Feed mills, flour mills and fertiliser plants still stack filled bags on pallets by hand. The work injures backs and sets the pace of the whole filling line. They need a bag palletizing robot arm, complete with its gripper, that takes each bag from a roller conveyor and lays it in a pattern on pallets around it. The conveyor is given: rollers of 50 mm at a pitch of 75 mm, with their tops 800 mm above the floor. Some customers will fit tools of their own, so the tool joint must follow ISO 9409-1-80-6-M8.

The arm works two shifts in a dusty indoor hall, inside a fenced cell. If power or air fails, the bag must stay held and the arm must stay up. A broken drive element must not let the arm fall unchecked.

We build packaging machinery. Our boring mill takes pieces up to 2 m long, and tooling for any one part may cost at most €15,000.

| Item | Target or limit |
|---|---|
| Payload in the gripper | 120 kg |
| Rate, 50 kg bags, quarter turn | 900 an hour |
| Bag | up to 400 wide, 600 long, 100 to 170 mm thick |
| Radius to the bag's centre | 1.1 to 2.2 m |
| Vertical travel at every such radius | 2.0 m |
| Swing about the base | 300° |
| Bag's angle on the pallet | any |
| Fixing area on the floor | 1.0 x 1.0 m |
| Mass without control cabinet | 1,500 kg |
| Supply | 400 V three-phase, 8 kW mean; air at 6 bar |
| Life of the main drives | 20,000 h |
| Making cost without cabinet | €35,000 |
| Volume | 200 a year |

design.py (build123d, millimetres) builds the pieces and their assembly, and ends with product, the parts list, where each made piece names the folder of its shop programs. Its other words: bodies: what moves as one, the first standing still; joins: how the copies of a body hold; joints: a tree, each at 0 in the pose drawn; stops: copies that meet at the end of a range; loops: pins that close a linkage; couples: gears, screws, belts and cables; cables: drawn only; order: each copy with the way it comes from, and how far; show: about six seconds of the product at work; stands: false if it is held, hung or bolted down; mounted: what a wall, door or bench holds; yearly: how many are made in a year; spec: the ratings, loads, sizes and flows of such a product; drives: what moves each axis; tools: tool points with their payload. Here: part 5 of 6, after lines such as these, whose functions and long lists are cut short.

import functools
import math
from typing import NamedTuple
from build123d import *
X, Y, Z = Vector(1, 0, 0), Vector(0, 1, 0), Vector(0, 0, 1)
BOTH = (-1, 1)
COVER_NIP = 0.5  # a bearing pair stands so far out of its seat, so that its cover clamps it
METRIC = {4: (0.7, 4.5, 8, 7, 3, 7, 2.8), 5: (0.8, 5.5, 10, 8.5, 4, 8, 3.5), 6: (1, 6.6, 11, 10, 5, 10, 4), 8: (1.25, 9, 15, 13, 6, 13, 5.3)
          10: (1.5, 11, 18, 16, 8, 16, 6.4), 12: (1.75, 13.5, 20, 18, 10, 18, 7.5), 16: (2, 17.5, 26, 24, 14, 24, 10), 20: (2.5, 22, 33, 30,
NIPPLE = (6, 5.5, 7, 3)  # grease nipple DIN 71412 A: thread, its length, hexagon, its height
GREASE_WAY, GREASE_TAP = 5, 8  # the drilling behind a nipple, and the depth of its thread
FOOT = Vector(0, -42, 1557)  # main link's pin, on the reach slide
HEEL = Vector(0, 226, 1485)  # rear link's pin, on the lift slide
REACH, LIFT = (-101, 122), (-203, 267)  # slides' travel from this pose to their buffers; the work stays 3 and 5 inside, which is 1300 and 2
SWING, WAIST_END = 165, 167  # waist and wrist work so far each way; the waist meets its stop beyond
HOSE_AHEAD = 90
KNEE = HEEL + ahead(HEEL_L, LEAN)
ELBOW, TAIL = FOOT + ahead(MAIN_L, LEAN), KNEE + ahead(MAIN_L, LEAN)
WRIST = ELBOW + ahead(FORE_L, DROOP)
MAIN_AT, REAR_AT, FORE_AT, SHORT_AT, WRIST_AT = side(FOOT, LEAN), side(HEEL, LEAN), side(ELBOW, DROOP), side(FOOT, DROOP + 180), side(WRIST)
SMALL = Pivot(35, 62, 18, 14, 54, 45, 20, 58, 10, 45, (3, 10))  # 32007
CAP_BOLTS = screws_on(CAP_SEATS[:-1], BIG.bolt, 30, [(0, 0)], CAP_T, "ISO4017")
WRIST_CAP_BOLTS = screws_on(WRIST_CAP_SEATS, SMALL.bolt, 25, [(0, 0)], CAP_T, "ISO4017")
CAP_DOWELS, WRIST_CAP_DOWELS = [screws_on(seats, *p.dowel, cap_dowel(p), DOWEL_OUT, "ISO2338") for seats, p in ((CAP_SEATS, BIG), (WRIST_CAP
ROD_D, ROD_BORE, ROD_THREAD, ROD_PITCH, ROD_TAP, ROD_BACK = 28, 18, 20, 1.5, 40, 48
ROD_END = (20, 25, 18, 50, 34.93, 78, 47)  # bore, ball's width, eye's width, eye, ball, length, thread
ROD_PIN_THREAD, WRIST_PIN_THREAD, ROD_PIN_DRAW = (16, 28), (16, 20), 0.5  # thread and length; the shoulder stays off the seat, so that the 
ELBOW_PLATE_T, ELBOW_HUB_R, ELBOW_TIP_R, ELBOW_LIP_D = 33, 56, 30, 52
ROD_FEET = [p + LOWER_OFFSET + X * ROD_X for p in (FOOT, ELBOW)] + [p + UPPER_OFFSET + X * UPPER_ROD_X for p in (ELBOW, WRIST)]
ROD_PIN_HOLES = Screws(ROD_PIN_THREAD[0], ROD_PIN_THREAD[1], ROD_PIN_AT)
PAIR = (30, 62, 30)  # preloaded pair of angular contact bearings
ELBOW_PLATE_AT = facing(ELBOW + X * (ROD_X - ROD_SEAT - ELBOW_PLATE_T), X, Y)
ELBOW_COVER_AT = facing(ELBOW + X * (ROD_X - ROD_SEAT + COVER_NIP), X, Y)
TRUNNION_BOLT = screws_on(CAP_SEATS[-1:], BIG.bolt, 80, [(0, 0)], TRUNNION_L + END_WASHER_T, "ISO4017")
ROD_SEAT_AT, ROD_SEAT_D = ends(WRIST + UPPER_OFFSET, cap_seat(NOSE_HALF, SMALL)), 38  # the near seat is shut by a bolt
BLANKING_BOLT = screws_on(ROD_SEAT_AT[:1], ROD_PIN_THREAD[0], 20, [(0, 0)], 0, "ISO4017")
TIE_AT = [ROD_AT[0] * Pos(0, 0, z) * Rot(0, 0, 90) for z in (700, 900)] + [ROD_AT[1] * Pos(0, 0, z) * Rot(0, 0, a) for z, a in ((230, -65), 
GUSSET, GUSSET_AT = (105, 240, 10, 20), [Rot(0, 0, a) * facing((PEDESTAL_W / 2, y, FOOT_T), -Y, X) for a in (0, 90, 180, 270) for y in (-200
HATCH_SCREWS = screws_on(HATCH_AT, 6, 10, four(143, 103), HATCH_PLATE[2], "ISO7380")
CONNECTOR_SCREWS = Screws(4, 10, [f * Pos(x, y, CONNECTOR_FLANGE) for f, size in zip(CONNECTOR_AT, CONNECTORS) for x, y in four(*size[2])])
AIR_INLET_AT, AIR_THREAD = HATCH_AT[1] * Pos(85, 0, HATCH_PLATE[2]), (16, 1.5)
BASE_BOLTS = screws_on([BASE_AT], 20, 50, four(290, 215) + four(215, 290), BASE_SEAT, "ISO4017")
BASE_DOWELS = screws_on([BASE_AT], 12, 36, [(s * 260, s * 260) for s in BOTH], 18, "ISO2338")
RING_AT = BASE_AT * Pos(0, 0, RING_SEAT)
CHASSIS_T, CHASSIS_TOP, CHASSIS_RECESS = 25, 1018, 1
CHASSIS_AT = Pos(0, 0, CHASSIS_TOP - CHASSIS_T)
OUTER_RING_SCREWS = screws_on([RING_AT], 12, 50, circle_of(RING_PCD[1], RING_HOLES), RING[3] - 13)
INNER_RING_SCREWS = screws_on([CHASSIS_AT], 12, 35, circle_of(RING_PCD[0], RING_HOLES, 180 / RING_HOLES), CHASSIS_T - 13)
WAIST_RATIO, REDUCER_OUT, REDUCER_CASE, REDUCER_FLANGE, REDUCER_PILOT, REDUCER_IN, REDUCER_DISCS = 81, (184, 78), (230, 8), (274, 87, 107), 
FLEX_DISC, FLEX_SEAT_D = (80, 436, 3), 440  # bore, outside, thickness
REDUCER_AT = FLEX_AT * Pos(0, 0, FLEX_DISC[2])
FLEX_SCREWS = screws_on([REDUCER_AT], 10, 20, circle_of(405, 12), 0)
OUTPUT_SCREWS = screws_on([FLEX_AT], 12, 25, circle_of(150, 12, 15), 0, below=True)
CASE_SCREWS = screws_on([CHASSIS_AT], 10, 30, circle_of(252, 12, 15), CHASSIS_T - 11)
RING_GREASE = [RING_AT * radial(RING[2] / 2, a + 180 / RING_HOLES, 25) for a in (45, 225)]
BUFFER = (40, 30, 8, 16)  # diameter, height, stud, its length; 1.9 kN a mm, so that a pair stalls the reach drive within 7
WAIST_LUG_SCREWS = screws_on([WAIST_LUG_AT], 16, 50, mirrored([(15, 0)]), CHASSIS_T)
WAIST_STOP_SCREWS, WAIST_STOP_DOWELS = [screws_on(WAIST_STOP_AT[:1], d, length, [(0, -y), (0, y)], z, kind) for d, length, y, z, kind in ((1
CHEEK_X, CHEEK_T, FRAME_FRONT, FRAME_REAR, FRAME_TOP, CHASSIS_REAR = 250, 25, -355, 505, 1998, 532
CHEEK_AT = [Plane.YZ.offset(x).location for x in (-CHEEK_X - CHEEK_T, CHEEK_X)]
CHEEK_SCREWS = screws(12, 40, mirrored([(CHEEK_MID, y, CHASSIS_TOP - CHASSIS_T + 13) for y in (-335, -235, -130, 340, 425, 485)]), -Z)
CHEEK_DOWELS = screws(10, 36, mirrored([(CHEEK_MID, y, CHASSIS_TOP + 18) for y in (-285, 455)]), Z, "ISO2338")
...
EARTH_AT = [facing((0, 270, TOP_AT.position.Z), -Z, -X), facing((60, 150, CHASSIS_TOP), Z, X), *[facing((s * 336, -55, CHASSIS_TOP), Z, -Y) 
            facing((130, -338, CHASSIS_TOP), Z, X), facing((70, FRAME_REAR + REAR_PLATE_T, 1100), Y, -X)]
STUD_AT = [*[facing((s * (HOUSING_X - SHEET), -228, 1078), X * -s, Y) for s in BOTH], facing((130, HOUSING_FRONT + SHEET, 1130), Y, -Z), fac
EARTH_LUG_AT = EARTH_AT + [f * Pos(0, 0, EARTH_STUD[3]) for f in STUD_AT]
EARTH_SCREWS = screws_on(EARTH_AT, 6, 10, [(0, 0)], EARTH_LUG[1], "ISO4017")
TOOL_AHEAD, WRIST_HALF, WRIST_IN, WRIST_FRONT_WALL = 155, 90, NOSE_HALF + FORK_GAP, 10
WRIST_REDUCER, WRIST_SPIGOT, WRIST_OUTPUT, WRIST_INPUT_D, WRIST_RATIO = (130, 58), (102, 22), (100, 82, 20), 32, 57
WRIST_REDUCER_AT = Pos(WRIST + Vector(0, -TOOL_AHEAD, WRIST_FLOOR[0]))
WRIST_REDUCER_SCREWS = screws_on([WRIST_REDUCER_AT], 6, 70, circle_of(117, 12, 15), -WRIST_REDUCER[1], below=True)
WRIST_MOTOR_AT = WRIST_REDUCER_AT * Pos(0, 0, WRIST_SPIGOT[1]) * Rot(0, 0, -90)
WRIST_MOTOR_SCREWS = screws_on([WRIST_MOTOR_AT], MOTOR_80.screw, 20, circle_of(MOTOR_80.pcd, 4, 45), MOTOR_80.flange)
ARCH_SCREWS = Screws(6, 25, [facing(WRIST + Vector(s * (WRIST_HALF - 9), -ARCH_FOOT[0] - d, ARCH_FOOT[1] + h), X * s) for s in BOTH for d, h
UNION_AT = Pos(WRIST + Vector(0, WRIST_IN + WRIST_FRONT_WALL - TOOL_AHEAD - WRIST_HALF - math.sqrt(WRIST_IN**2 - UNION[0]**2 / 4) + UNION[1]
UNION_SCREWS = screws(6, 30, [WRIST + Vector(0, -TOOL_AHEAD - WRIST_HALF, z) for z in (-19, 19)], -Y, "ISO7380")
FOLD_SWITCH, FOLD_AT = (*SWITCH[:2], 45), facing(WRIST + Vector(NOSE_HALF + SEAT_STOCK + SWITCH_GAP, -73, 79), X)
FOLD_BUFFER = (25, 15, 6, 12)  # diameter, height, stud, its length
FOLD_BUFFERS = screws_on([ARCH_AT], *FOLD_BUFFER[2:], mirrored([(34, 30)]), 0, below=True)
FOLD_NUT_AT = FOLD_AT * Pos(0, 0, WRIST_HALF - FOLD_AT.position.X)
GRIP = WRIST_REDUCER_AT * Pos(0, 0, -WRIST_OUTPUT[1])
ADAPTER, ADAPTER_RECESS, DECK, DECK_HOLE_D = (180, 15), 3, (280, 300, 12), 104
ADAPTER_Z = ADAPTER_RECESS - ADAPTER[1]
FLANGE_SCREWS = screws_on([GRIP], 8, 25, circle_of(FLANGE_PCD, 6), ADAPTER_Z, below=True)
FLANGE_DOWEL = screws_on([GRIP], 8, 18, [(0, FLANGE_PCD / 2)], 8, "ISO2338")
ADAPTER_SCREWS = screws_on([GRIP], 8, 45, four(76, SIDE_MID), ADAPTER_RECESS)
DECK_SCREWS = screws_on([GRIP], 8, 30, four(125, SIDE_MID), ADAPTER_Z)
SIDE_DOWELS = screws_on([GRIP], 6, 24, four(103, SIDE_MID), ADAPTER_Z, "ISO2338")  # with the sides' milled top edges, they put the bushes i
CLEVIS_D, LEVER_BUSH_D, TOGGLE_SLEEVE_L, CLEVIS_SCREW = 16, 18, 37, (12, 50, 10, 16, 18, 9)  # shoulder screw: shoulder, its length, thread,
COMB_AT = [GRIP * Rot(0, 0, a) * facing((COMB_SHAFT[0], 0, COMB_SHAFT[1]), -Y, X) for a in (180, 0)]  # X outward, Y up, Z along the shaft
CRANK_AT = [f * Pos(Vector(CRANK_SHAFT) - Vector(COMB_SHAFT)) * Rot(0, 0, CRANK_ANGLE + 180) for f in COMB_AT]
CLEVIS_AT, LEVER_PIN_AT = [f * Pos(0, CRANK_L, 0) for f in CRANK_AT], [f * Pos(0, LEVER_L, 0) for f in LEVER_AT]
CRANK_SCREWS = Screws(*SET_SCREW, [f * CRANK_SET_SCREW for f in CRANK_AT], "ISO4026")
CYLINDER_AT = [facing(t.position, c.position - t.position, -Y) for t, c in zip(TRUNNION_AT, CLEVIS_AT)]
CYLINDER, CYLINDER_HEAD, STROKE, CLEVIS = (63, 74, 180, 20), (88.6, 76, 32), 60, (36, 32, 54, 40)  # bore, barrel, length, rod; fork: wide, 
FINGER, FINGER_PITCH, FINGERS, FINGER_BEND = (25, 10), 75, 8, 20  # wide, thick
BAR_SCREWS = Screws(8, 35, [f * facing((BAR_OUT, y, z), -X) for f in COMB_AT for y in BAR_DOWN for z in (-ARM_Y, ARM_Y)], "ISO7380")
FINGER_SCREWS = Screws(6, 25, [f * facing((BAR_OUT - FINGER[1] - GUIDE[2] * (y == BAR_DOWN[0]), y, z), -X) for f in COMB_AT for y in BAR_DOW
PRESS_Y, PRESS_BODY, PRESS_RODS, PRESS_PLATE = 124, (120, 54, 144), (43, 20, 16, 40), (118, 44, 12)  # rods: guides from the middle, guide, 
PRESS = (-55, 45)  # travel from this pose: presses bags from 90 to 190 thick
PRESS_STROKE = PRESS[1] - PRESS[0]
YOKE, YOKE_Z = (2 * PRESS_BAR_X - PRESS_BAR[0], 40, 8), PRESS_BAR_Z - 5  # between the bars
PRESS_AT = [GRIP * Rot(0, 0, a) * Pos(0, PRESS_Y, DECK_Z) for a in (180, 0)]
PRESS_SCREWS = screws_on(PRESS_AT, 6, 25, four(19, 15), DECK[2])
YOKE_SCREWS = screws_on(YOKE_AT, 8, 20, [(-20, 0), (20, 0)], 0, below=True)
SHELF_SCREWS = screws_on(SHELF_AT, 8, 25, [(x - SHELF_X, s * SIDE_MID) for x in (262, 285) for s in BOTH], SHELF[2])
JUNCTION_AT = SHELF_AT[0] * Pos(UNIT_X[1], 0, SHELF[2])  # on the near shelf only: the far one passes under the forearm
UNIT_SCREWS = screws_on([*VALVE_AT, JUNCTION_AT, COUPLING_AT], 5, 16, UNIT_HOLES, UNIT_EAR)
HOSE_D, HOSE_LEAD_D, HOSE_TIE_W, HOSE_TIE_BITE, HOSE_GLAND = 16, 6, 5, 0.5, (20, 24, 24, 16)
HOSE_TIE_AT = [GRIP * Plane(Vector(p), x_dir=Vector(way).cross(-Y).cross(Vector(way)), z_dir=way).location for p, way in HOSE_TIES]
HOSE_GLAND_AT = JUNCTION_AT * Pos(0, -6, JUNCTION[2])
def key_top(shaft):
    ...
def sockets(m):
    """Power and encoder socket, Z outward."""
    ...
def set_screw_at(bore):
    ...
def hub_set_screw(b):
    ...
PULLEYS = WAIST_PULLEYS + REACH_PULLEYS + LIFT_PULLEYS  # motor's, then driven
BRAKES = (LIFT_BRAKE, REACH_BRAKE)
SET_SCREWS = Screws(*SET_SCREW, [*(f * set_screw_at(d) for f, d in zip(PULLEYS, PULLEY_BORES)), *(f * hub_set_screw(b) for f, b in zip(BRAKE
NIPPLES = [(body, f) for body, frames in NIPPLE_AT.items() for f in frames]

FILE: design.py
# ================================================================ The product
# All screws, studs and rod pins go in with medium thread locker.
SCREWS = {"Hatch screw": HATCH_SCREWS, "Connector screw": CONNECTOR_SCREWS, "Base bolt": BASE_BOLTS, "Outer ring screw": OUTER_RING_SCREWS, "Inner ring screw": INNER_RING_SCREWS,
          "Output screw": OUTPUT_SCREWS, "Case screw": CASE_SCREWS, "Cheek screw": CHEEK_SCREWS, "Cheek dowel": CHEEK_DOWELS, "Front plate screw": FRONT_PLATE_SCREWS,
          "Rear plate screw": REAR_PLATE_SCREWS, "Tube screw": TUBE_SCREWS, "Post screw": POST_SCREWS, "Servo screw": MOTOR_SCREWS, "Lift motor screw": LIFT_MOTOR_SCREWS,
          "Set screw": SET_SCREWS, "Beam screw": BEAM_SCREWS, "Reach rail screw": REACH_RAIL_SCREWS, "Lift rail screw": LIFT_RAIL_SCREWS, "Reach block screw": REACH_BLOCK_SCREWS,
          "Lift block screw": LIFT_BLOCK_SCREWS, "Nut screw": NUT_SCREWS, "Housing screw": SUPPORT_SCREWS, "Cover screw": COVER_SCREWS, "Tail plate screw": TAIL_PLATE_SCREWS,
          "Bridge screw": BRIDGE_SCREWS, "Stop screw": STOP_SCREWS, "Bracket screw": BRACKET_SCREWS, "Shaft block screw": SHAFT_BLOCK_SCREWS, "Shaft block dowel": SHAFT_BLOCK_DOWELS,
          "Lug screw": LUG_SCREWS, "Board screw": BOARD_SCREWS, "Box screw": BOX_SCREWS, "Lid screw": LID_SCREWS, "Front screw": FRONT_SCREWS, "Rear screw": REAR_SCREWS, "Angle screw": ANGLE_SCREWS, "Side screw": SIDE_SCREWS,
          "Pin bolt": CAP_BOLTS, "Trunnion bolt": TRUNNION_BOLT, "Wrist pin bolt": WRIST_CAP_BOLTS,
          "Blanking bolt": BLANKING_BOLT, "Arch screw": ARCH_SCREWS, "Union screw": UNION_SCREWS, "Wrist reducer screw": WRIST_REDUCER_SCREWS,
          "Wrist motor screw": WRIST_MOTOR_SCREWS, "Flange screw": FLANGE_SCREWS, "Flange dowel": FLANGE_DOWEL, "Adapter screw": ADAPTER_SCREWS, "Deck screw": DECK_SCREWS,
          "Bar screw": BAR_SCREWS, "Finger screw": FINGER_SCREWS, "Press screw": PRESS_SCREWS, "Yoke screw": YOKE_SCREWS, "Shelf screw": SHELF_SCREWS, "Block screw": UNIT_SCREWS,
          "Earth screw": EARTH_SCREWS, "Clip screw": CLIP_SCREW, "Beam dowel": BEAM_DOWELS, "Thrust screw": THRUST_SCREWS, "Brake plate screw": BRAKE_PLATE_SCREWS, "Brake screw": BRAKE_SCREWS,
          "Base dowel": BASE_DOWELS, "Flex disc screw": FLEX_SCREWS, "Waist stop screw": WAIST_STOP_SCREWS, "Waist stop dowel": WAIST_STOP_DOWELS, "Waist lug screw": WAIST_LUG_SCREWS,
          "Lift nut screw": LIFT_NUT_SCREWS, "Reach brake screw": REACH_BRAKE_SCREWS, "Stop dowel": STOP_DOWELS, "Cap dowel": CAP_DOWELS, "Wrist cap dowel": WRIST_CAP_DOWELS, "Crank screw": CRANK_SCREWS,
          "Jack screw": JACK_SCREWS, "Jack block screw": JACK_BLOCK_SCREWS, "Lock block screw": LOCK_BLOCK_SCREWS, "Front plate dowel": FRONT_PLATE_DOWELS, "Tail plate dowel": TAIL_PLATE_DOWELS,
          "Side dowel": SIDE_DOWELS, "Safety nut screw": SAFETY_SCREWS}
BRIGHT_SCREWS = ("Front screw", "Rear screw", "Side screw", "Arch screw", "Hatch screw", "Bar screw", "Finger screw", "Union screw", "Earth screw", "Lid screw")
STEEL, SHEET_STEEL, ALUMINIUM, DUCTILE, LIGHT_CAST = "mild steel S235", "steel DC01", "aluminium 6061-T6", "ductile iron", "aluminium A356"  # the foundry delivers A356 as T6
FREE_CUTTING, PIN_STEEL, STRONG_STEEL, SHAFTING = "free-cutting steel 11SMnPb30", "alloy steel 42CrMo4", "structural steel S355", "hardened shaft steel"
LIGHT, DARK, BLACKENED, ZINC = "#d9d9d6 paint", "#1d1d1f paint", "blackened steel", "zinc steel"


def xyz(point):
    return [round(v, 4) + 0.0 for v in point]


def axis_of(frame):
    return xyz(Plane(frame).z_dir)


def thread(d, pitch, frame, top, bottom, male=False):
    return {"male": male, "d": d, "pitch": pitch, "from": xyz((frame * Pos(0, 0, top)).position), "to": xyz((frame * Pos(0, 0, bottom)).position)}


def tapped_for(group, at, free):
    """A bought unit's threads for these screws, which have passed through so much before."""
    return [thread(group.d, METRIC[group.d][0], at.inverse() * f, -free, -group.length - 2.5 * METRIC[group.d][0]) for f in group.places]


def made(name, material, finish, count=1, **more):
    return {name: (count, {"folder": name.lower().replace(" ", "_"), "material": material, "finish": finish, **more})}


def bought(name, what, grams, finish="steel", count=1, material="steel", **more):
    return {name: (count, {"bought": what, "grams": grams, "finish": finish, "material": material, **more})}


def plug_pitch(d):
    return 1.5 if d > 30 else 1


def servo(prefix, m, what, grams):
    power, signal = [[thread(d, plug_pitch(d), f, SOCKET_L, 2, True)] for d, f in zip((m.power, m.signal), sockets(m))]
    return {**bought(f"{prefix} stator", what, grams[0], DARK, 1, "aluminium"), **bought(f"{prefix} rotor", what, grams[1]),
            **bought(f"{prefix} brake", what, grams[2], DARK, threads=power), **bought(f"{prefix} encoder", what, grams[3], DARK, 1, "aluminium", threads=signal)}


def plug(name, what, d, grams, count=1):
    return bought(name, what, grams, "chrome", count, "zinc", threads=[thread(d, plug_pitch(d), Pos(), PLUG_GRIP, 0)])


def gland(name, what, size, grams, finish, count=1):
    return bought(name, what, grams, finish, count, "PA6", threads=[thread(size[0], GLAND_PITCH, Pos(), 0, -GLAND_THREAD, True)])


def box_socket(name, what, size, grams, count=1):
    nose, d, _ = size
    return bought(name, f"sealed panel socket {what}, with its tail and board plug", grams, "chrome", count, "brass",
                  threads=[thread(d, GLAND_PITCH, Pos(), 0, -GLAND_THREAD, True), thread(nose, plug_pitch(nose), Pos(0, 0, SOCKET_FLANGE), SOCKET_L, 2, True)])


def brake_socket(b):
    return [thread(SOCKET[0], plug_pitch(SOCKET[0]), b.socket, SOCKET_L, 2, True)]


def barrel(size):
    return [thread(*size[:2], Pos(), size[2] - 6, 2, True)]


def greased(*frames):
    return [thread(NIPPLE[0], METRIC[NIPPLE[0]][0], f, 0, -GREASE_TAP) for f in frames]


def hub_grub(b):
    return [thread(SET_SCREW[0], METRIC[SET_SCREW[0]][0], hub_set_screw(b), b.hub / 2 - key_top(b.bore) - SET_SCREW[1], -SET_SCREW[1])]


def stud(d, length):
    return [thread(d, METRIC[d][0], Pos(), 0, -length, True)]


def grub(bore):
    return [thread(SET_SCREW[0], METRIC[SET_SCREW[0]][0], set_screw_at(bore), 0, -SET_SCREW[1])]


def planned(group, at, numbers, deep):
    return [thread(group.d, METRIC[group.d][0], at.inverse() * group.places[k], 0, -deep) for k in numbers]


REACH_LOCK, LIFT_LOCK = [[thread(PAIR[0], LOCK_THREAD[1], Pos(), LOCK_THREAD[0] - journal, -journal, True)] for journal in (JOURNAL_L, LIFT_JOURNAL_L)]
WAIST_REDUCER = f"hollow cycloidal reducer {WAIST_RATIO}:1, 1960 N m, sealed"
WRIST_GEAR = f"cycloidal reducer {WRIST_RATIO}:1, 167 N m, sealed, with output bearing and flange ISO 9409-1-80-6-M8"
SLEWING_RING = "crossed roller slewing ring 350 x 540 x 45, sealed"
REACH_SCREW, LIFT_SCREW = [f"ball screw {nut.spindle} x {lead} with flanged nut, steel safety nut, wipers and machined ends" for nut, lead in ((REACH_NUT, REACH_LEAD), (LIFT_NUT, LIFT_LEAD))]
FINGER_CYLINDER = f"air cylinder {CYLINDER[0]} x {STROKE} with front trunnion, fork, speed valves and reed switches"
PRESS_CYLINDER = f"guided air cylinder {PRESS_RODS[3]} x {PRESS_STROKE} with reed switches"
PAIR_NAME = "angular contact ball bearing pair 30 x 62 x 30, preloaded, sealed"
THRUST_NAME = "needle and axial roller bearing 30 x 105 x 66, flanged, 102 kN, with seal caps"
SCREW_BRAKE = "spring-applied brake 80 N m, 24 V 55 W, bore 25, with friction plate and socket"
SMALL_BRAKE = "spring-applied brake 23 N m, 24 V 30 W, bore 20, with friction plate and socket"
FOOT_BEARING_NAME = "double-row cylindrical roller bearing NNF 5010, 50 x 80 x 40, sealed, with grease groove"
BOX_NAME = "die-cast box 160 x 240 x 90, IP65, with gasketed lid, drilled and tapped to order"
PROXIMITY = "inductive proximity switch M12x1, 24 V, normally closed, 4 mm on all metals"
PIECES = {
    **made("Foot plate", STEEL, DARK), **made("Pedestal wall", STEEL, DARK, 2), **made("Gusset", STEEL, DARK, len(GUSSET_AT)), **made("Top plate", STEEL, DARK),
    **made("Service cover", STEEL, DARK), **made("Connector plate", STEEL, DARK), **made("Base", "cast iron", DARK),
    **made("Flex disc", STRONG_STEEL, BLACKENED), **made("Waist stop", STEEL, BLACKENED), **made("Waist lug", STEEL, BLACKENED), **made("Guide shim", "stainless steel 304", "steel", 2),
    **made("Chassis", STEEL, DARK, threads=[thread(*SWITCH[:2], CHASSIS_AT.inverse() * f, 0, -CHASSIS_T) for f in WAIST_NUT_AT]), **made("Near cheek", STEEL, DARK),
    **made("Far cheek", STEEL, DARK, threads=[thread(*SWITCH[:2], CHEEK_AT[1].inverse() * f, 0, -CHEEK_T) for f in SWITCH_NUT_AT]),
    **made("Front plate", STEEL, DARK, threads=planned(FRONT_STANDOFFS, FRONT_PLATE_AT, range(8), FRONT_PLATE_T)),
    **made("Rear plate", STEEL, DARK, threads=planned(REAR_STANDOFFS, REAR_PLATE_AT, range(8), REAR_PLATE_T)),
    **made("Tube plate", STEEL, DARK), **made("Cable tube", STEEL, DARK), **made("Post", FREE_CUTTING, BLACKENED, 12), **made("Tall post", FREE_CUTTING, BLACKENED, 6),
    **made("Motor plate", STEEL, BLACKENED, 2), **made("Lift motor plate", STEEL, BLACKENED), **made("Rail beam", STEEL, BLACKENED, 2), **made("Tail plate", STEEL, BLACKENED),
    **made("Bridge", STEEL, BLACKENED), **made("Stop block", STEEL, BLACKENED, 4), **made("Bearing cover", "steel C45", BLACKENED, 2), **made("Jack block", STEEL, BLACKENED, len(JACK_AT)),
    **made("Bearing housing", "steel C45", BLACKENED, threads=[thread(*BELT_SWITCH[:2], REACH_SCREW_AT.inverse() * BELT_NUT_AT[0], 0, COVER_NIP - SUPPORT_FLANGE[1])]),
    **made("Lock block", STEEL, BLACKENED, threads=[thread(*BELT_SWITCH[:2], LOCK_BLOCK_AT.inverse() * BELT_NUT_AT[1], 0, -LOCK_ARM[1])]),
    **made("Brake plate", STEEL, BLACKENED), **made("Spindle spacer", "steel C45", BLACKENED), **made("Reach carriage", ALUMINIUM, DARK), **made("Nut bracket", ALUMINIUM, DARK),
    **made("Shaft block", ALUMINIUM, DARK, 2), **made("Lift carriage", LIGHT_CAST, DARK),
    **made("Rod lug", ALUMINIUM, DARK, threads=planned(ROD_PIN_HOLES, LUG_AT, [0], LUG_T)),
    **made("Junction board", "FR4", "green"),
    **made("Near band", SHEET_STEEL, LIGHT), **made("Far band", SHEET_STEEL, LIGHT), **made("Side wall", SHEET_STEEL, LIGHT), **made("Far wall", SHEET_STEEL, LIGHT), **made("Grille", SHEET_STEEL, DARK, 2),
    **made("Front panel", SHEET_STEEL, LIGHT), **made("Rear panel", SHEET_STEEL, LIGHT), **made("Wall angle", STEEL, ZINC, 2),
    **made("Front standoff", FREE_CUTTING, ZINC, 8, threads=stud(*STANDOFF_STUD)), **made("Rear standoff", FREE_CUTTING, ZINC, 8, threads=stud(*STANDOFF_STUD)),
    **made("Main link", DUCTILE, LIGHT), **made("Rear link", DUCTILE, LIGHT), **made("Forearm", DUCTILE, LIGHT), **made("Short link", LIGHT_CAST, DARK),
    **made("Foot pin", PIN_STEEL, "steel"), **made("Lower pin", PIN_STEEL, "steel", 2), **made("Upper pin", PIN_STEEL, "steel", 2), **made("Wrist pin", PIN_STEEL, "steel"),
    **made("Pivot cap", "steel C45", BLACKENED, 9), **made("Trunnion cap", "steel C45", BLACKENED), **made("Wrist cap", "steel C45", BLACKENED, 2), **made("End washer", "steel C45", BLACKENED),
    **made("Elbow plate", ALUMINIUM, LIGHT, threads=planned(ROD_PIN_HOLES, ELBOW_PLATE_AT, (1, 2), ELBOW_PLATE_T)), **made("Lower rod", STEEL, DARK), **made("Upper rod", STEEL, DARK),
    **made("Rod washer", "steel C45", BLACKENED, 4), **made("Rod pin", PIN_STEEL, BLACKENED, 3, threads=stud(*ROD_PIN_THREAD)),
    **made("Wrist rod pin", PIN_STEEL, ZINC, threads=stud(*WRIST_PIN_THREAD)),
    **made("Wrist bracket", LIGHT_CAST, LIGHT, threads=planned(ROD_PIN_HOLES._replace(places=ROD_SEAT_AT), WRIST_AT, (0, 1), SMALL.cheek) + [thread(*SWITCH[:2], WRIST_AT.inverse() * FOLD_NUT_AT, 0, WRIST_IN - WRIST_HALF)]),
    **made("Wrist arch", ALUMINIUM, LIGHT),
    **made("Adapter plate", ALUMINIUM, "aluminium"), **made("Deck", ALUMINIUM, "aluminium"), **made("Gripper side", ALUMINIUM, DARK, 2), **made("Shelf", ALUMINIUM, "aluminium", 2),
    **made("Comb shaft", SHAFTING, "steel", 2), **made("Comb spacer", FREE_CUTTING, BLACKENED, 8), **made("Lever", STRONG_STEEL, BLACKENED, 2), **made("Swing arm", STRONG_STEEL, DARK, 4),
    **made("Crank", STRONG_STEEL, BLACKENED, 2), **made("Crank shaft", SHAFTING, "steel", 2), **made("Toggle link", STRONG_STEEL, BLACKENED, 4), **made("Toggle sleeve", PIN_STEEL, "steel", 4),
    **made("Comb bar", ALUMINIUM, "aluminium", 4), **made("Finger", STRONG_STEEL, "#3a3a3c paint", 2 * FINGERS), **made("Bag guide", "aluminium 5052-H32", "aluminium", 2),
    **made("Yoke", STEEL, DARK, 2), **made("Press bar", STEEL, DARK, 2),

    **{name: (len(g.places), {"bought": f"{g.kind} {'M' * (g.kind != 'ISO2338')}{g.d}x{g.length}", "finish": ZINC if name in BRIGHT_SCREWS else BLACKENED}) for name, g in SCREWS.items()},
    "Rod nut": (4, {"bought": f"ISO4035 M{ROD_THREAD}x{ROD_PITCH}"}), "Switch nut": (len(SWITCH_AT) + 1, {"bought": f"ISO4035 M{SWITCH[0]}x{SWITCH[1]}"}),
    "Belt switch nut": (len(BELT_NUT_AT), {"bought": f"ISO4035 M{BELT_SWITCH[0]}x{BELT_SWITCH[1]}"}), "Jack nut": (len(JACK_AT), {"bought": f"ISO4032 M{JACK[0]}"}),
    "Inlet nut": (1, {"bought": f"ISO4035 M{AIR_THREAD[0]}x{AIR_THREAD[1]}"}), "Earth nut": (len(STUD_AT), {"bought": f"ISO4032 M{EARTH_STUD[0]}"}), "Clevis nut": (4, {"bought": f"ISO4032 M{CLEVIS_SCREW[2]}"}),
    **bought("Post screw", "ribbed flange bolt DIN 6921 M10x80", 62, BLACKENED, len(POST_SCREWS.places), threads=[thread(POST_SCREWS.d, 1.5, Pos(), 26 - POST_SCREWS.length, -POST_SCREWS.length, True)]),
    **servo("Waist", WAIST_MOTOR, "AC servo motor 400 V 5 kW, 15.9 N m at 3000 rpm, with 24 V brake and absolute safety encoder", (8000, 3200, 2300, 700)),
    **servo("Servo", MOTOR_130, "AC servo motor 400 V 3 kW, 14.3 N m at 2000 rpm, with 24 V brake and absolute safety encoder", (6500, 2600, 2200, 700)),
    **servo("Lift", MOTOR_180, "AC servo motor 400 V 9 kW, 28.6 N m at 3000 rpm, with 24 V brake and absolute safety encoder", (18000, 8000, 5500, 800)),
    **servo("Wrist", MOTOR_80, "AC servo motor 400 V 750 W, 2.4 N m at 3000 rpm, with 24 V brake and absolute safety encoder", (1400, 600, 700, 200)),
    **bought("Slewing outer ring", SLEWING_RING, 21000, BLACKENED, threads=greased(*[RING_AT.inverse() * f for f in RING_GREASE])),
    **bought("Slewing inner ring", SLEWING_RING, 20000, BLACKENED, threads=tapped_for(INNER_RING_SCREWS, RING_AT, 14)),
    **bought("Waist reducer output", WAIST_REDUCER, 14000, threads=tapped_for(OUTPUT_SCREWS, REDUCER_AT, FLEX_DISC[2])),
    **bought("Waist reducer case", WAIST_REDUCER, 19000, BLACKENED, threads=tapped_for(CASE_SCREWS, REDUCER_AT, 13)), **bought("Waist reducer input", WAIST_REDUCER, 5000),
    **bought("Wrist reducer case", WRIST_GEAR, 3200, LIGHT, threads=tapped_for(WRIST_MOTOR_SCREWS, WRIST_REDUCER_AT, MOTOR_80.flange)),
    **bought("Tool flange", WRIST_GEAR, 2600, threads=tapped_for(FLANGE_SCREWS, WRIST_REDUCER_AT, -ADAPTER_Z)), **bought("Wrist reducer input", WRIST_GEAR, 700),
    **bought("Reach spindle", REACH_SCREW, 4500, threads=REACH_LOCK), **bought("Reach ball nut", REACH_SCREW, 1500, threads=greased(REACH_NUT.grease)),
    **bought("Lift spindle", LIFT_SCREW, 10400, threads=LIFT_LOCK), **bought("Lift ball nut", LIFT_SCREW, 2900, threads=greased(LIFT_NUT.grease)),
    **bought("Reach safety nut", REACH_SCREW, 550), **bought("Lift safety nut", LIFT_SCREW, 870),
    **bought("Reach rail", f"profile rail size 35, {REACH_RAIL_L} long", 3150, count=2), **bought("Lift rail", f"profile rail size 35, {LIFT_RAIL_L} long", 4800, count=2),
    **{k: v for name in ("Reach block", "Lift block") for k, v in bought(name, "flanged ball guide block size 35 with wipers", 1560, count=4, threads=greased(BLOCK_GREASE)).items()},
    **bought("Pair inner ring", PAIR_NAME, 200, count=2), **bought("Pair outer ring", PAIR_NAME, 240, count=2),
    **bought("Thrust ring", THRUST_NAME, 1050, threads=greased(THRUST_GREASE)), **bought("Thrust sleeve", THRUST_NAME, 900),

    **bought("Spindle brake", SCREW_BRAKE, 7500, DARK, threads=brake_socket(LIFT_BRAKE)), **bought("Brake hub", SCREW_BRAKE, 420, threads=hub_grub(LIFT_BRAKE)),
    **bought("Reach brake", SMALL_BRAKE, 2900, DARK, threads=brake_socket(REACH_BRAKE)), **bought("Reach brake hub", SMALL_BRAKE, 160, threads=hub_grub(REACH_BRAKE)),
    **bought("Grease nipple", "cone grease nipple DIN 71412 A M6, short taper thread", 3, ZINC, len(NIPPLES), threads=stud(*NIPPLE[:2])),
    **bought("Service pin", "ball lock pin 10 x 150, grip 140, hardened stainless steel 1.4542, 50 kN in single shear", 105),
    **bought("Pivot shim", "shim ring 50 x 62 x 1, DIN 988", 8, count=10), **bought("Wrist shim", "shim ring 35 x 45 x 1, DIN 988", 5, count=2),
    **bought("Floating inner ring", "ball bearing 6206-2RS", 90), **bought("Floating outer ring", "ball bearing 6206-2RS", 110),
    **bought("Lock nut", "precision lock nut M30x1.5 with clamp screws", 160, BLACKENED, 2, threads=[thread(PAIR[0], LOCK_THREAD[1], Pos(), LOCK_NUT[1], 0)]),
    **bought("Bearing cup", "taper roller bearing 32010", 130, count=10), **bought("Bearing cone", "taper roller bearing 32010", 240, count=10),
    **bought("Wrist bearing cup", "taper roller bearing 32007", 80, count=2), **bought("Wrist bearing cone", "taper roller bearing 32007", 140, count=2),
    **bought("Pivot seal", "shaft seal 65 x 80 x 8", 20, "black rubber", 10, "rubber NBR"), **bought("Wrist seal", "shaft seal 45 x 62 x 8", 15, "black rubber", 2, "rubber NBR"),
    **bought("Inner seal", "shaft seal 50 x 68 x 7", 18, "black rubber", 2, "rubber NBR"),
    **bought("Foot inner ring", FOOT_BEARING_NAME, 480, count=2), **bought("Foot outer ring", FOOT_BEARING_NAME, 280, count=2),
    **bought("Shaft bush", "flanged composite bush 25 x 28 x 21.5", 24, "bronze", 8),
    **bought("Trunnion bush", "flanged composite bush 20 x 23 x 21.5", 20, "bronze", 4), **bought("Lever bush", "wrapped composite bush 16 x 18 x 20", 8, "bronze", 4),
    **bought("Rod end", "rod end 20, male M20x1.5", 270, BLACKENED, 4, threads=[thread(ROD_THREAD, ROD_PITCH, Pos(), ROD_END[6] - ROD_END[5], -ROD_END[5], True)]),
    **bought("Rod end ball", "rod end 20, male M20x1.5", 90, count=4),
    **bought("Servo pulley", "timing pulley HTD 28-8M-30, bore 22, keyed", 1150, BLACKENED, 2, threads=grub(MOTOR_130.shaft)),
    **bought("Lift motor pulley", "timing pulley HTD 28-8M-30, bore 35, keyed", 1000, BLACKENED, threads=grub(MOTOR_180.shaft)),
    **bought("Waist pulley", "timing pulley HTD 48-8M-30, bore 80, keyed", 2100, BLACKENED, threads=grub(REDUCER_IN[1])),
    **bought("Spindle pulley", f"timing pulley HTD 56-8M-30, bore 25, keyed, with {LOCK_HOLES} holes", 4000, BLACKENED, 2, threads=grub(DRIVE_END[0])),
    **{k: v for use, b in (("Waist", WAIST_BELT), ("Reach", REACH_BELT), ("Lift", LIFT_BELT))
       for k, v in bought(f"{use} belt", f"toothed belt HTD {b.teeth * BELT_PITCH}-8M-{BELT_W}, high-torque grade", round(1.4 * b.teeth), "black rubber", 1, "rubber CR").items()},
    **bought("Servo key", "parallel key DIN 6885 A 6 x 6 x 40", 11, count=2), **bought("Large key", "parallel key DIN 6885 A 10 x 8 x 40", 24, count=2),
    **bought("Spindle key", "parallel key DIN 6885 A 8 x 7 x 40", 17, count=2), **bought("Wrist key", "parallel key DIN 6885 A 6 x 6 x 22", 6),
    **bought("Brake key", f"parallel key DIN 6885 A 8 x 7 x {LIFT_BRAKE.key}", 12), **bought("Reach brake key", f"parallel key DIN 6885 A 6 x 6 x {REACH_BRAKE.key}", 5),
    **bought("Buffer", "polyurethane buffer 40 x 30, 92 Shore A, with stud M8", 65, "black rubber", len(BUFFER_AT), "TPU", threads=stud(*BUFFER[2:])),
    **bought("Fold buffer", "polyurethane buffer 25 x 15, 92 Shore A, with stud M6", 15, "black rubber", len(FOLD_BUFFERS.places), "TPU", threads=stud(*FOLD_BUFFER[2:])),
    **bought("Overtravel switch", PROXIMITY, 45, "chrome", len(SWITCH_AT), "brass", threads=barrel(SWITCH)),
    **bought("Fold switch", PROXIMITY + ", short", 25, "chrome", 1, "brass", threads=barrel(FOLD_SWITCH)),
    **bought("Belt switch", "inductive proximity switch M8x1, 24 V, 2 mm, 5 kHz", 20, "chrome", len(BELT_SWITCH_AT), "brass", threads=barrel(BELT_SWITCH)),
    **plug("Large plug", "keyed motor plug M40, 630 V 70 A", MOTOR_180.power, 380, 2), **plug("Power plug", "keyed motor plug M23, 630 V 30 A", MOTOR_130.power, 110),
    **plug("Wrist plug", "keyed motor plug M17, 630 V 14 A", MOTOR_80.power, 55), **plug("Small plug", "screened encoder plug M12, 8 poles, 30 V 2 A", MOTOR_130.signal, 30, 4),
    **bought("Connector", "heavy-duty connector size 24B, 500 V, with modules of 3 x 70 A, 6 x 40 A and 15 x 16 A, and earth", 380, "grey paint", 1, "aluminium"),
    **bought("Signal connector", "screened heavy-duty connector size 16B, 40 poles, 250 V 10 A", 260, "grey paint", 1, "aluminium"),
    **bought("Air inlet", "bulkhead air coupling M16x1.5", 55, "brass", 1, "brass", threads=[thread(*AIR_THREAD, Pos(), 0, -16, True)]),
    **bought("Junction box", BOX_NAME, 900, LIGHT, 1, "aluminium", threads=tapped_for(BOARD_SCREWS, BOX_AT, BOARD[2]) + tapped_for(LID_SCREWS, BOX_AT, LID_T - 4)
             + [thread(size[1], GLAND_PITCH, BOX_AT.inverse() * f, 0, -BOX_WALL) for f, size in zip(SOCKET_AT, SOCKETS)]),
    **bought("Box lid", BOX_NAME, 450, LIGHT, 1, "aluminium"),
    **box_socket("Encoder socket", "M12, 8 poles, screened", SOCKET, 22, 4), **plug("Encoder plug", "screened plug M12, 8 pins, 30 V 2 A", SOCKET[0], 30, 4),
    **box_socket("Switch socket", "M12, 3 poles", SOCKET, 20, 8), **plug("Switch plug", "keyed plug M12, 3 pins, 60 V 4 A", SOCKET[0], 20, 8),
    **box_socket("Gripper socket", "M12, 17 poles", SOCKET, 24), **plug("Gripper plug", "keyed plug M12, 17 pins, 30 V 1.5 A", SOCKET[0], 30),
    **box_socket("Trunk socket", "size 18, 32 poles, screened", TRUNK_SOCKET, 80), **plug("Trunk plug", "keyed and screened round plug size 18, 32 pins, 50 V 5 A", TRUNK_SOCKET[0], 120),
    **plug("Brake plug", "power plug M12, L-coded, 63 V 12 A", SOCKET[0], 30, len(BRAKES)),
    **gland("Hose gland", "hose fitting M20 x 1.5 for hose 16, nylon", HOSE_GLAND, 12, "#c8c8c8 plastic"),
    **bought("Eye bolt", "lifting eye bolt DIN 580 M16", 290, ZINC, len(EYE_AT), threads=stud(*EYE[:2])),
    **bought("Edge trim", "clip-on rubber edge trim for 2 mm sheet, long", 50, "black rubber", 1, "rubber EPDM"),
    **bought("End trim", "clip-on rubber edge trim for 2 mm sheet, short", 4, "black rubber", 2, "rubber EPDM"),
    **bought("Hose tie", "cable tie 5 x 120", 1, "white plastic", len(HOSE_TIE_AT), "PA6"),
    **bought("Cable tie", "cable tie 8 x 200", 3, "white plastic", len(TIE_AT), "PA6"),
    **bought("Cable clip", "P-clip 26 mm, band 15 wide, rubber-lined steel, M6", 18, ZINC), **bought("Tube grommet", "rubber edge grommet for tube 60 x 3", 9, "black rubber", 1, "rubber NBR"),
    **bought("Lead clamp", "slit rubber cable insert for tube 60 x 3, nine ways", 25, "black rubber", 1, "rubber NBR"),
    **bought("Coupling block", "coupling block with a keyed plug, 630 V 14 A, and an air coupling", 260, "grey plastic", 1, "PA6"),
    **bought("Earth stud", "weld stud M6 x 12, ISO 13918 PT, steel 4.8, copper plated", 2.3, "copper plated steel", len(STUD_AT), STEEL, threads=[thread(EARTH_STUD[0], 1, Pos(), EARTH_STUD[1], 2, True)]),
    **bought("Earth lug", "serrated ring terminal M6, 6 mm2", 4, "brass", len(EARTH_LUG_AT), "copper"),
    **bought("Hose union", "union block for air and thirteen 24 V wires", 190, "black plastic", 1, "PA6", threads=tapped_for(UNION_SCREWS, UNION_AT, 17)),
    **bought("Expansion sleeve", "keyless locking assembly 25 x 50 x 20", 230, count=6),
    **bought("Finger cylinder", FINGER_CYLINDER, 1700, "aluminium", 2, "aluminium"),
    **bought("Finger piston", FINGER_CYLINDER, 750, count=2),
    **bought("Clevis screw", "shoulder screw 12 x 50, M10", 70, BLACKENED, 4, threads=[thread(CLEVIS_SCREW[2], 1.5, Pos(), -CLEVIS_SCREW[1], -CLEVIS_SCREW[1] - CLEVIS_SCREW[3], True)]),
    **bought("Press cylinder", PRESS_CYLINDER, 1900, "#3a3a3c paint", 2, "aluminium", threads=tapped_for(PRESS_SCREWS._replace(places=PRESS_SCREWS.places[:4]), PRESS_AT[0], DECK[2])),
    **bought("Press piston", PRESS_CYLINDER, 1400, count=2, threads=[thread(8, 1.25, PRESS_AT[0].inverse() * f, -YOKE[2], -YOKE[2] - PRESS_PLATE[2]) for f in YOKE_SCREWS.places[:2]]),
    **bought("Press pad", "ribbed rubber strip 20 x 5, self-adhesive", 60, "black rubber", 2, "rubber NR"),
    **bought("Valve block", "pair of 5/2 solenoid valves 24 V 2 W, bistable, on a manifold with inlet check valve, silencers and four switch inputs", 380, "#2a2a2c plastic", 2, "aluminium"),
    **bought("Junction block", "junction block for air and twelve 24 V wires", 240, "#c8c8c8 plastic", 1, "PA6",
             threads=[thread(HOSE_GLAND[0], GLAND_PITCH, JUNCTION_AT.inverse() * HOSE_GLAND_AT, 0, -GLAND_THREAD - 2)])}


def every(*names):
    return [f"{name}-{k + 1}" for name in names for k in range(PIECES[name][0])]


def some(name, *numbers):
    return [f"{name}-{k}" for k in numbers]


def share(name, k, of):
    """The k-th of so many equal shares of a piece's copies, from 0."""
    each = PIECES[name][0] // of
    return every(name)[k * each:(k + 1) * each]


def races(k):
    """What sits in the eye of the k-th pivot."""
    return share("Bearing cup", k, 5) + share("Pivot seal", k, 5)


def axle(k, pin):
    """What the fork of the k-th pivot holds."""
    return [pin, *shares(k, 5, "Bearing cone", "Pivot shim", "Cap dowel"), *every("Pivot cap")[2 * k:2 * k + 2], *every("Pin bolt")[2 * k:2 * k + 2]]


def rod_seat(k):
    return [every("Rod pin", "Wrist rod pin")[k - 1], f"Rod washer-{k}", f"Rod end ball-{k}"]


def shares(k, of, *names):
    return [copy for name in names for copy in share(name, k, of)]


def nipples(body):
    return [f"Grease nipple-{k}" for k, (on, _) in enumerate(NIPPLES, 1) if on == body]


PINS = ["Foot pin-1", "Lower pin-1", "Lower pin-2", "Upper pin-1", "Upper pin-2"]
SIDES = ("near", "far")
BOX_SOCKETS, BOX_PLUGS = [[f"{lead} {half}" for lead in ("Encoder", "Switch", "Gripper", "Trunk")] for half in ("socket", "plug")]
BODIES = {
    "base": every("Foot plate"),
    "turret": [*every("Slewing inner ring", "Inner ring screw", "Waist reducer case", "Case screw", "Chassis", "Near cheek", "Far cheek", "Cheek screw", "Cheek dowel", "Front plate",
                      "Front plate screw", "Rear plate", "Rear plate screw", "Tube plate", "Cable tube", "Tube screw", "Tall post", "Post", "Post screw", "Motor plate", "Servo stator",
                      "Servo brake", "Servo encoder", "Servo screw", "Lift motor plate", "Lift stator", "Lift brake", "Lift encoder", "Lift motor screw", "Power plug", "Waist belt",
                      "Waist stator", "Waist brake", "Waist encoder", "Large plug", "Waist lug", "Waist lug screw", "Coupling block", "Lead clamp", "Reach brake", "Reach brake screw", "Service pin",
                      "Stop dowel", "Junction box", "Box screw", "Box lid", "Lid screw", *BOX_SOCKETS, *BOX_PLUGS, "Far wall", "Edge trim", "End trim", "Earth stud", "Earth nut",
                      "Reach belt", "Lift belt", "Rail beam", "Beam screw", "Reach rail", "Reach rail screw", "Lift rail", "Lift rail screw", "Bearing housing", "Housing screw",
                      "Floating outer ring", "Tail plate", "Tail plate screw", "Bridge", "Bridge screw", "Stop block", "Stop screw", "Buffer", "Overtravel switch",
                      "Junction board", "Board screw", "Near band", "Far band", "Side wall", "Grille", "Front panel", "Rear panel",
                      "Front standoff", "Rear standoff", "Front screw", "Rear screw", "Wall angle", "Angle screw", "Side screw", "Eye bolt", "Cable clip", "Clip screw",
                      "Tube grommet", "Beam dowel", "Thrust ring", "Thrust screw", "Brake plate", "Brake plate screw", "Spindle brake", "Brake screw", "Brake plug",
                      "Jack block", "Jack block screw", "Jack screw", "Jack nut", "Lock block", "Lock block screw", "Belt switch", "Belt switch nut", "Front plate dowel", "Tail plate dowel"),
               *every("Earth lug")[1:], *every("Earth screw")[1:], *every("Switch nut")[:-1], *share("Block screw", 3, 4), *nipples("turret"), *some("Small plug", 1, 2, 3), *shares(0, 2, "Pair outer ring", "Bearing cover", "Cover screw")],
    "waist rotor": ["Waist rotor-1", "Servo pulley-1", "Servo key-1", "Set screw-1"],
    "waist input": ["Waist reducer input-1", "Waist pulley-1", "Large key-1", "Set screw-2"],
    "reach rotor": ["Servo rotor-1", "Servo pulley-2", "Servo key-2", "Set screw-3"],
    "reach spindle": ["Reach spindle-1", *some("Set screw", 4, 8), "Reach brake hub-1", "Reach brake key-1", "Pair inner ring-1", "Floating inner ring-1", "Spindle spacer-1", *shares(0, 2, "Spindle pulley", "Spindle key", "Lock nut")],
    "lift rotor": ["Lift rotor-1", "Lift motor pulley-1", "Large key-2", "Set screw-5"],
    "lift spindle": ["Lift spindle-1", *some("Set screw", 6, 7), "Thrust sleeve-1", "Brake hub-1", "Brake key-1", *shares(1, 2, "Spindle pulley", "Spindle key", "Lock nut")],
    "reach carriage": [*every("Reach carriage", "Reach block", "Reach block screw", "Nut bracket", "Bracket screw", "Reach ball nut", "Reach safety nut", "Safety nut screw", "Shaft block", "Shaft block screw",
                              "Shaft block dowel", "Rod lug", "Lug screw", "Nut screw", "Foot inner ring"), *nipples("reach carriage"), *axle(0, PINS[0]), *rod_seat(1)],
    "lift carriage": [*every("Lift carriage", "Lift block", "Lift block screw", "Lift ball nut", "Lift safety nut", "Lift nut screw", "Guide shim"), *nipples("lift carriage"), *races(1)],
    "main link": [*every("Main link", "Trunnion cap", "End washer", "Trunnion bolt", "Inner seal"), "Pair inner ring-2", *nipples("main link"), *races(0), *axle(4, PINS[4])],
    "rear link": ["Rear link-1", *axle(1, PINS[1]), *axle(2, PINS[2]), *axle(3, PINS[3])],
    "short link": [*every("Short link", "Foot outer ring"), *nipples("short link"), *races(2)],
    "forearm": [*every("Forearm", "Wrist bearing cup", "Wrist seal"), *nipples("forearm"), *races(3), *races(4)],
    "elbow plate": ["Elbow plate-1", *shares(1, 2, "Pair outer ring", "Bearing cover", "Cover screw"), *rod_seat(2), *rod_seat(3)],
    "lower rod": ["Lower rod-1", *shares(0, 2, "Rod end", "Rod nut"), *every("Cable tie")[:2]],
    "upper rod": ["Upper rod-1", *shares(1, 2, "Rod end", "Rod nut"), *every("Cable tie")[2:]],
    "wrist": [*every("Wrist bracket", "Wrist pin", "Wrist bearing cone", "Wrist shim", "Wrist cap", "Wrist pin bolt", "Blanking bolt", "Wrist arch", "Arch screw", "Hose union",
                     "Union screw", "Wrist reducer case", "Wrist reducer screw", "Wrist stator", "Wrist brake", "Wrist encoder", "Wrist motor screw",
                     "Wrist plug", "Wrist cap dowel", "Fold switch", "Fold buffer"), "Small plug-4", "Switch nut-7", *every("Hose tie")[:2], *rod_seat(4)],
    "wrist rotor": every("Wrist rotor", "Wrist key", "Wrist reducer input"),
    "gripper": [*every("Tool flange", "Adapter plate", "Flange screw", "Flange dowel", "Deck", "Gripper side", "Adapter screw", "Deck screw", "Side dowel", "Shaft bush", "Trunnion bush", "Press cylinder",
                       "Press screw", "Shelf", "Shelf screw", "Valve block", "Junction block", "Hose gland"), *every("Block screw")[:6], *every("Hose tie")[2:]],
    **{f"{s} comb": shares(k, 2, "Comb shaft", "Expansion sleeve", "Lever", "Swing arm", "Comb bar", "Bar screw", "Finger", "Bag guide", "Finger screw") + shares(k, 4, "Comb spacer", "Lever bush")
       for k, s in enumerate(SIDES)},
    **{f"{s} crank": shares(k, 2, "Crank", "Crank shaft", "Crank screw") + shares(k + 2, 4, "Comb spacer", "Lever bush") for k, s in enumerate(SIDES)},
    **{f"{s} link": shares(k, 2, "Toggle link", "Toggle sleeve", "Clevis screw", "Clevis nut") for k, s in enumerate(SIDES)},
    **{f"{s} cylinder": share("Finger cylinder", k, 2) for k, s in enumerate(SIDES)},
    **{f"{s} piston": share("Finger piston", k, 2) for k, s in enumerate(SIDES)},
    "press": every("Press piston", "Yoke", "Yoke screw", "Press bar", "Press pad")}

EYES = ["Main link-1", "Lift carriage-1", "Short link-1", "Forearm-1", "Forearm-1"]
FORKS, WALLS = [*every("Shaft block"), *["Rear link-1"] * 6, *["Main link-1"] * 2], every("Side wall", "Far wall")
JOINS = [
    *[[wall, plate, "weld"] for wall in every("Pedestal wall") for plate in every("Foot plate", "Top plate")], [*every("Pedestal wall"), "weld"],
    *[[gusset, other, "weld"] for gusset, f in zip(every("Gusset"), GUSSET_AT) for other in ("Foot plate-1", f"Pedestal wall-{1 + (f.position.Y > 0)}")],
    ["Cable tube-1", "Tube plate-1", "weld"], *[[yoke, bar, "weld"] for yoke in every("Yoke") for bar in every("Press bar")],
    *[[wall, other, "weld"] for wall, band, grille in zip(WALLS, every("Near band", "Far band"), every("Grille")) for other in (band, grille)],
    *[[sheet, stud, "weld"] for stud, sheet in zip(every("Earth stud"), WALLS + every("Front panel", "Rear panel"))], *[[trim, "Far band-1", "clamp"] for trim in every("Edge trim", "End trim")],
    *[[pad, bar, "glue"] for pad, bar in zip(every("Press pad"), every("Press bar"))], ["Service pin-1", "Bridge-1", "rests"], *[[seal, "Main link-1", "press"] for seal in every("Inner seal")],
    *[[copy, eye, "press"] for k, eye in enumerate(EYES) for copy in races(k)], *[[copy, "Forearm-1", "press"] for copy in every("Wrist bearing cup", "Wrist seal")],
    *[[ring, "Short link-1", "press"] for ring in every("Foot outer ring")], ["Floating inner ring-1", "Reach spindle-1", "press"],
    *[[bush, lever, "press"] for bush, lever in zip(every("Lever bush"), every("Lever", "Crank"))], *[[grommet, "Cable tube-1", "press"] for grommet in every("Tube grommet", "Lead clamp")],
    # Dowels are m6 in H7 holes, a light drive fit, and are drawn at their nominal size
    *[[dowel, beam, "press"] for k, beam in enumerate(every("Rail beam")) for dowel in share("Beam dowel", k, 2)],
    *[[dowel, plate, "press"] for name, plate in (("Cheek dowel", "Chassis-1"), ("Shaft block dowel", "Reach carriage-1"), ("Flange dowel", "Adapter plate-1"), ("Base dowel", "Top plate-1"),
                                                 ("Waist stop dowel", "Base-1"), ("Wrist cap dowel", "Wrist bracket-1"), ("Front plate dowel", "Front plate-1"), ("Tail plate dowel", "Tail plate-1"),
                                                 ("Side dowel", "Deck-1")) for dowel in every(name)],
    *[[dowel, holder, "press"] for dowel, holder in zip(every("Cap dowel", "Stop dowel"), FORKS + every("Stop block"))],
    *[[f"{bush}-{k}", f"Gripper side-{plate}", "press"] for bush in ("Shaft bush", "Trunnion bush") for k, plate in zip(range(1, PIECES[bush][0] + 1), (1, 2, 2, 1) * 2)],
    *[[sleeve, other, "press"] for k in (0, 1) for sleeve, hub in zip(share("Expansion sleeve", k, 2), shares(k, 2, "Lever", "Swing arm")) for other in (hub, f"Comb shaft-{k + 1}")],
    *[[tie, "Lower rod-1" if k < 2 else "Upper rod-1", "tie"] for k, tie in enumerate(every("Cable tie"))]]


def joint(name, kind, on, moves, at, axis, travel=None):
    return {"name": name, "type": kind, "on": on, "moves": moves, "at": xyz(at), "axis": xyz(axis), **({"range": list(travel)} if travel else {})}


def loop(one, other, at, axis=X):
    return {"between": [one, other], "at": xyz(at), "axis": xyz(axis)}


SPINNING = ("waist rotor", "waist input", "reach rotor", "reach spindle", "lift rotor", "lift spindle")
JOINTS = [
    joint("waist", "hinge", "base", "turret", RING_AT.position, Z, (-WAIST_END, WAIST_END)),
    # Each slide has its whole stroke, but not at once in the low inner corner: the controller, and behind it the safety monitor and the fold switch, stop the forearm short of the upright,
    # where it nears the wrist's arch (at radius 950 the last 600 of the descent, none from radius 1540). The controller keeps the gripper off the pedestal
    joint("reach", "slide", "turret", "reach carriage", FOOT, -Y, REACH),
    joint("lift", "slide", "turret", "lift carriage", HEEL, Z, LIFT),
    joint("foot", "hinge", "reach carriage", "main link", FOOT, X), joint("heel", "hinge", "lift carriage", "rear link", HEEL, X),
    joint("short link", "hinge", "reach carriage", "short link", FOOT, X), joint("elbow", "hinge", "main link", "forearm", ELBOW, X),
    joint("wrist pivot", "hinge", "forearm", "wrist", WRIST, X), joint("elbow plate", "hinge", "main link", "elbow plate", ELBOW_COVER_AT.position, X),
    joint("lower rod", "hinge", "reach carriage", "lower rod", ROD_FEET[0], X), joint("upper rod", "hinge", "elbow plate", "upper rod", ROD_FEET[2], X),
    joint("wrist turn", "hinge", "wrist", "gripper", GRIP.position, Z, (HOSE_AHEAD - SWING, HOSE_AHEAD + SWING)),
    *[joint(name, "hinge", "turret", name, f.position, axis_of(f)) for name, f in zip(SPINNING, PULLEYS)],
    joint("wrist rotor", "hinge", "wrist", "wrist rotor", WRIST_MOTOR_AT.position, Z),
    *[j for s, comb, cylinder, crank, knee in zip(SIDES, COMB_AT, CYLINDER_AT, CRANK_AT, CLEVIS_AT) for j in (
        joint(f"{s} comb", "hinge", "gripper", f"{s} comb", comb.position, Y), joint(f"{s} cylinder", "hinge", "gripper", f"{s} cylinder", cylinder.position, Y),
        joint(f"{s} crank", "hinge", "gripper", f"{s} crank", crank.position, Y), joint(f"{s} link", "hinge", f"{s} crank", f"{s} link", knee.position, Y),
        joint(f"{s} fingers", "slide", f"{s} cylinder", f"{s} piston", cylinder.position, axis_of(cylinder), (0, STROKE)))],
    joint("press", "slide", "gripper", "press", PRESS_AT[0].position, Z, PRESS)]
LOOPS = [loop("short link", "rear link", KNEE), loop("forearm", "rear link", TAIL), loop("lower rod", "elbow plate", ROD_FEET[1]), loop("upper rod", "wrist", ROD_FEET[3]),
         *[loop(f"{s} {end}", f"{s} link", f.position, Y) for end, frames in (("piston", CLEVIS_AT), ("comb", LEVER_PIN_AT)) for s, f in zip(SIDES, frames)]]
STOPS = [{"joint": name, "at": at, "between": list(pair)} for name, at, *pair in (
    ("waist", WAIST_END, "Buffer-9", "Waist stop-1"), ("waist", -WAIST_END, "Buffer-10", "Waist stop-1"),
    ("reach", REACH[0], "Nut bracket-1", "Buffer-3"), ("reach", REACH[1], "Nut bracket-1", "Buffer-1"), ("lift", LIFT[0], "Lift carriage-1", "Buffer-5"), ("lift", LIFT[1], "Lift carriage-1", "Buffer-7"),
    *[(f"{s} fingers", at, f"Finger piston-{k}", f"Finger cylinder-{k}") for k, s in enumerate(SIDES, 1) for at in (0, STROKE)],
    *[("press", at, "Press piston-1", "Press cylinder-1") for at in PRESS])]
COUPLES = [
    {"follows": "waist input", "drive": "waist", "ratio": WAIST_RATIO, "between": ["Waist reducer input-1", "Waist reducer case-1"], "unit": True},
    {"follows": "waist rotor", "drive": "waist input", "between": ["Servo pulley-1", "Waist pulley-1"], "belt": "Waist belt-1"},
    {"follows": "reach spindle", "drive": "reach", "ratio": 360 / REACH_LEAD, "between": ["Reach spindle-1", "Reach ball nut-1"], "unit": True},
    {"follows": "reach rotor", "drive": "reach spindle", "between": ["Servo pulley-2", "Spindle pulley-1"], "belt": "Reach belt-1"},
    {"follows": "lift spindle", "drive": "lift", "ratio": -360 / LIFT_LEAD, "between": ["Lift spindle-1", "Lift ball nut-1"], "unit": True},
    {"follows": "lift rotor", "drive": "lift spindle", "between": ["Lift motor pulley-1", "Spindle pulley-2"], "belt": "Lift belt-1"},
    {"follows": "wrist rotor", "drive": "wrist turn", "ratio": WRIST_RATIO, "between": ["Wrist reducer input-1", "Tool flange-1"], "unit": True}]
# Motors: torque x ratio x 0.78 to 0.85, each at its rated speed or under. The lift's two brakes hold 166 N m at the screw, the screw's own 80, against 46 from the rated load;
# Cylinders at 6 bar: "rated" is the pull, which shuts the fingers and lifts the press, and "peak" the push; both press cylinders count as one
DRIVES = [
    {"joint": "waist", "by": ["Waist stator-1", "Waist rotor-1"], "rated": 1720, "peak": 4900, "speed": 129, "brake": True},
    {"joint": "reach", "by": ["Servo stator-1", "Servo rotor-1"], "rated": 7600, "peak": 19000, "speed": 330, "brake": True},
    {"joint": "lift", "by": ["Lift stator-1", "Lift rotor-1"], "rated": 19000, "peak": 46000, "speed": 400, "brake": True},
    {"joint": "wrist turn", "by": ["Wrist stator-1", "Wrist rotor-1"], "rated": 109, "peak": 320, "speed": 300, "brake": True},
    *[{"joint": f"{s} fingers", "by": [f"Finger cylinder-{k}", f"Finger piston-{k}"], "rated": 1680, "peak": 1870, "speed": 250} for k, s in enumerate(SIDES, 1)],
    {"joint": "press", "by": ["Press cylinder-1", "Press piston-1"], "rated": 1260, "peak": 1500, "speed": 300}]


def put(copies, way=None, travel=0):
    return {"put": [copies] if isinstance(copies, str) else copies, **({} if way is None else {"from": xyz(way), "travel": round(travel)})}


def moved(copies, *legs):
    return {**put(copies), "path": [xyz(leg) for leg in legs]}


def along_axes(name, frames, travel, numbers=None, way=1):
    """Each copy comes along its frame's Z; those that come the same way share a step."""
    steps = {}
    for k in numbers or range(1, len(frames) + 1):
        steps.setdefault(tuple(way * v + 0.0 for v in axis_of(frames[k - 1])), []).append(f"{name}-{k}")
    return [put(copies, axis, travel) for axis, copies in steps.items()]


def driven(name, k=0, of=1, travel=None):
    group, each = SCREWS[name], len(SCREWS[name].places) // of
    return along_axes(name, group.places, travel or group.length + 3, range(k * each + 1, (k + 1) * each + 1))


def group(name, *steps):
    return {"group": name, "steps": list(steps)}


def motor(prefix):
    return [f"{prefix} {part}-1" for part in ("stator", "rotor", "brake", "encoder")]


def greasing(body, which=slice(None)):
    numbers = [int(copy.split("-")[1]) for copy in nipples(body)[which]]
    return along_axes("Grease nipple", [f for _, f in NIPPLES], 8, numbers)


def earthed(k):
    """The k-th stud, from 0, with its lug and nut."""
    return [put(copy, axis_of(STUD_AT[k]), 15) for copy in (f"Earth stud-{k + 1}", f"Earth lug-{len(EARTH_AT) + k + 1}", f"Earth nut-{k + 1}")]


def keyed(k, key, pulley, way=-1, travel=70):
    """The k-th pulley goes on its shaft."""
    plane = Plane(PULLEYS[k])
    under_plate = [moved(f"Set screw-{k + 1}", plane.x_dir * 11, plane.z_dir * -2, plane.x_dir * 110)]
    return [put(key, plane.x_dir, 10), put(pulley, plane.z_dir * way, travel), *(driven("Set screw", k, len(PULLEYS)) if k % 2 else under_plate)]


def jack(k):
    """The k-th belt's jack screw, from 0, goes on with its block."""
    n, out = k + 1, Plane(JACK_AT[k])
    return [group(f"jack screw {n}", put(f"Jack screw-{n}"), put(f"Jack nut-{n}", -out.x_dir, 50)), group(f"jack {n}", put(f"Jack block-{n}"), put(f"@jack screw {n}", out.x_dir, 45)),
            put(f"@jack {n}", out.z_dir, 70), *driven("Jack block screw", k, len(JACK_AT))]


def nut_tightened(name):
    """The last six screws of a ball nut, once its slide has centred it."""
    return along_axes(name, SCREWS[name].places, SCREWS[name].length + 3, range(3, 9))


def round_the_box(names):
    return [put(copy, axis_of(f), 12) for copy, f in zip(every(*names), SOCKET_AT)]


def bearings(k):
    return [step for n, s in zip((2 * k + 1, 2 * k + 2), BOTH) for step in (put([f"Bearing cup-{n}", f"Bearing cone-{n}"], X * s, 35), put(f"Pivot seal-{n}", X * s, 15))]


def pinned(k):
    caps = every("Pivot cap", "Trunnion cap")[2 * k:2 * k + 2]
    slid = [put(copy, X * s, 80 if k > 2 else 180) for pair in (share("Pivot shim", k, 5), caps) for copy, s in zip(pair, BOTH)]  # the pin centres its shims
    return [put(PINS[k], -X, 440), *slid, *along_axes("Pin bolt", CAP_BOLTS.places, 40, range(2 * k + 1, min(2 * k + 3, 10)))]
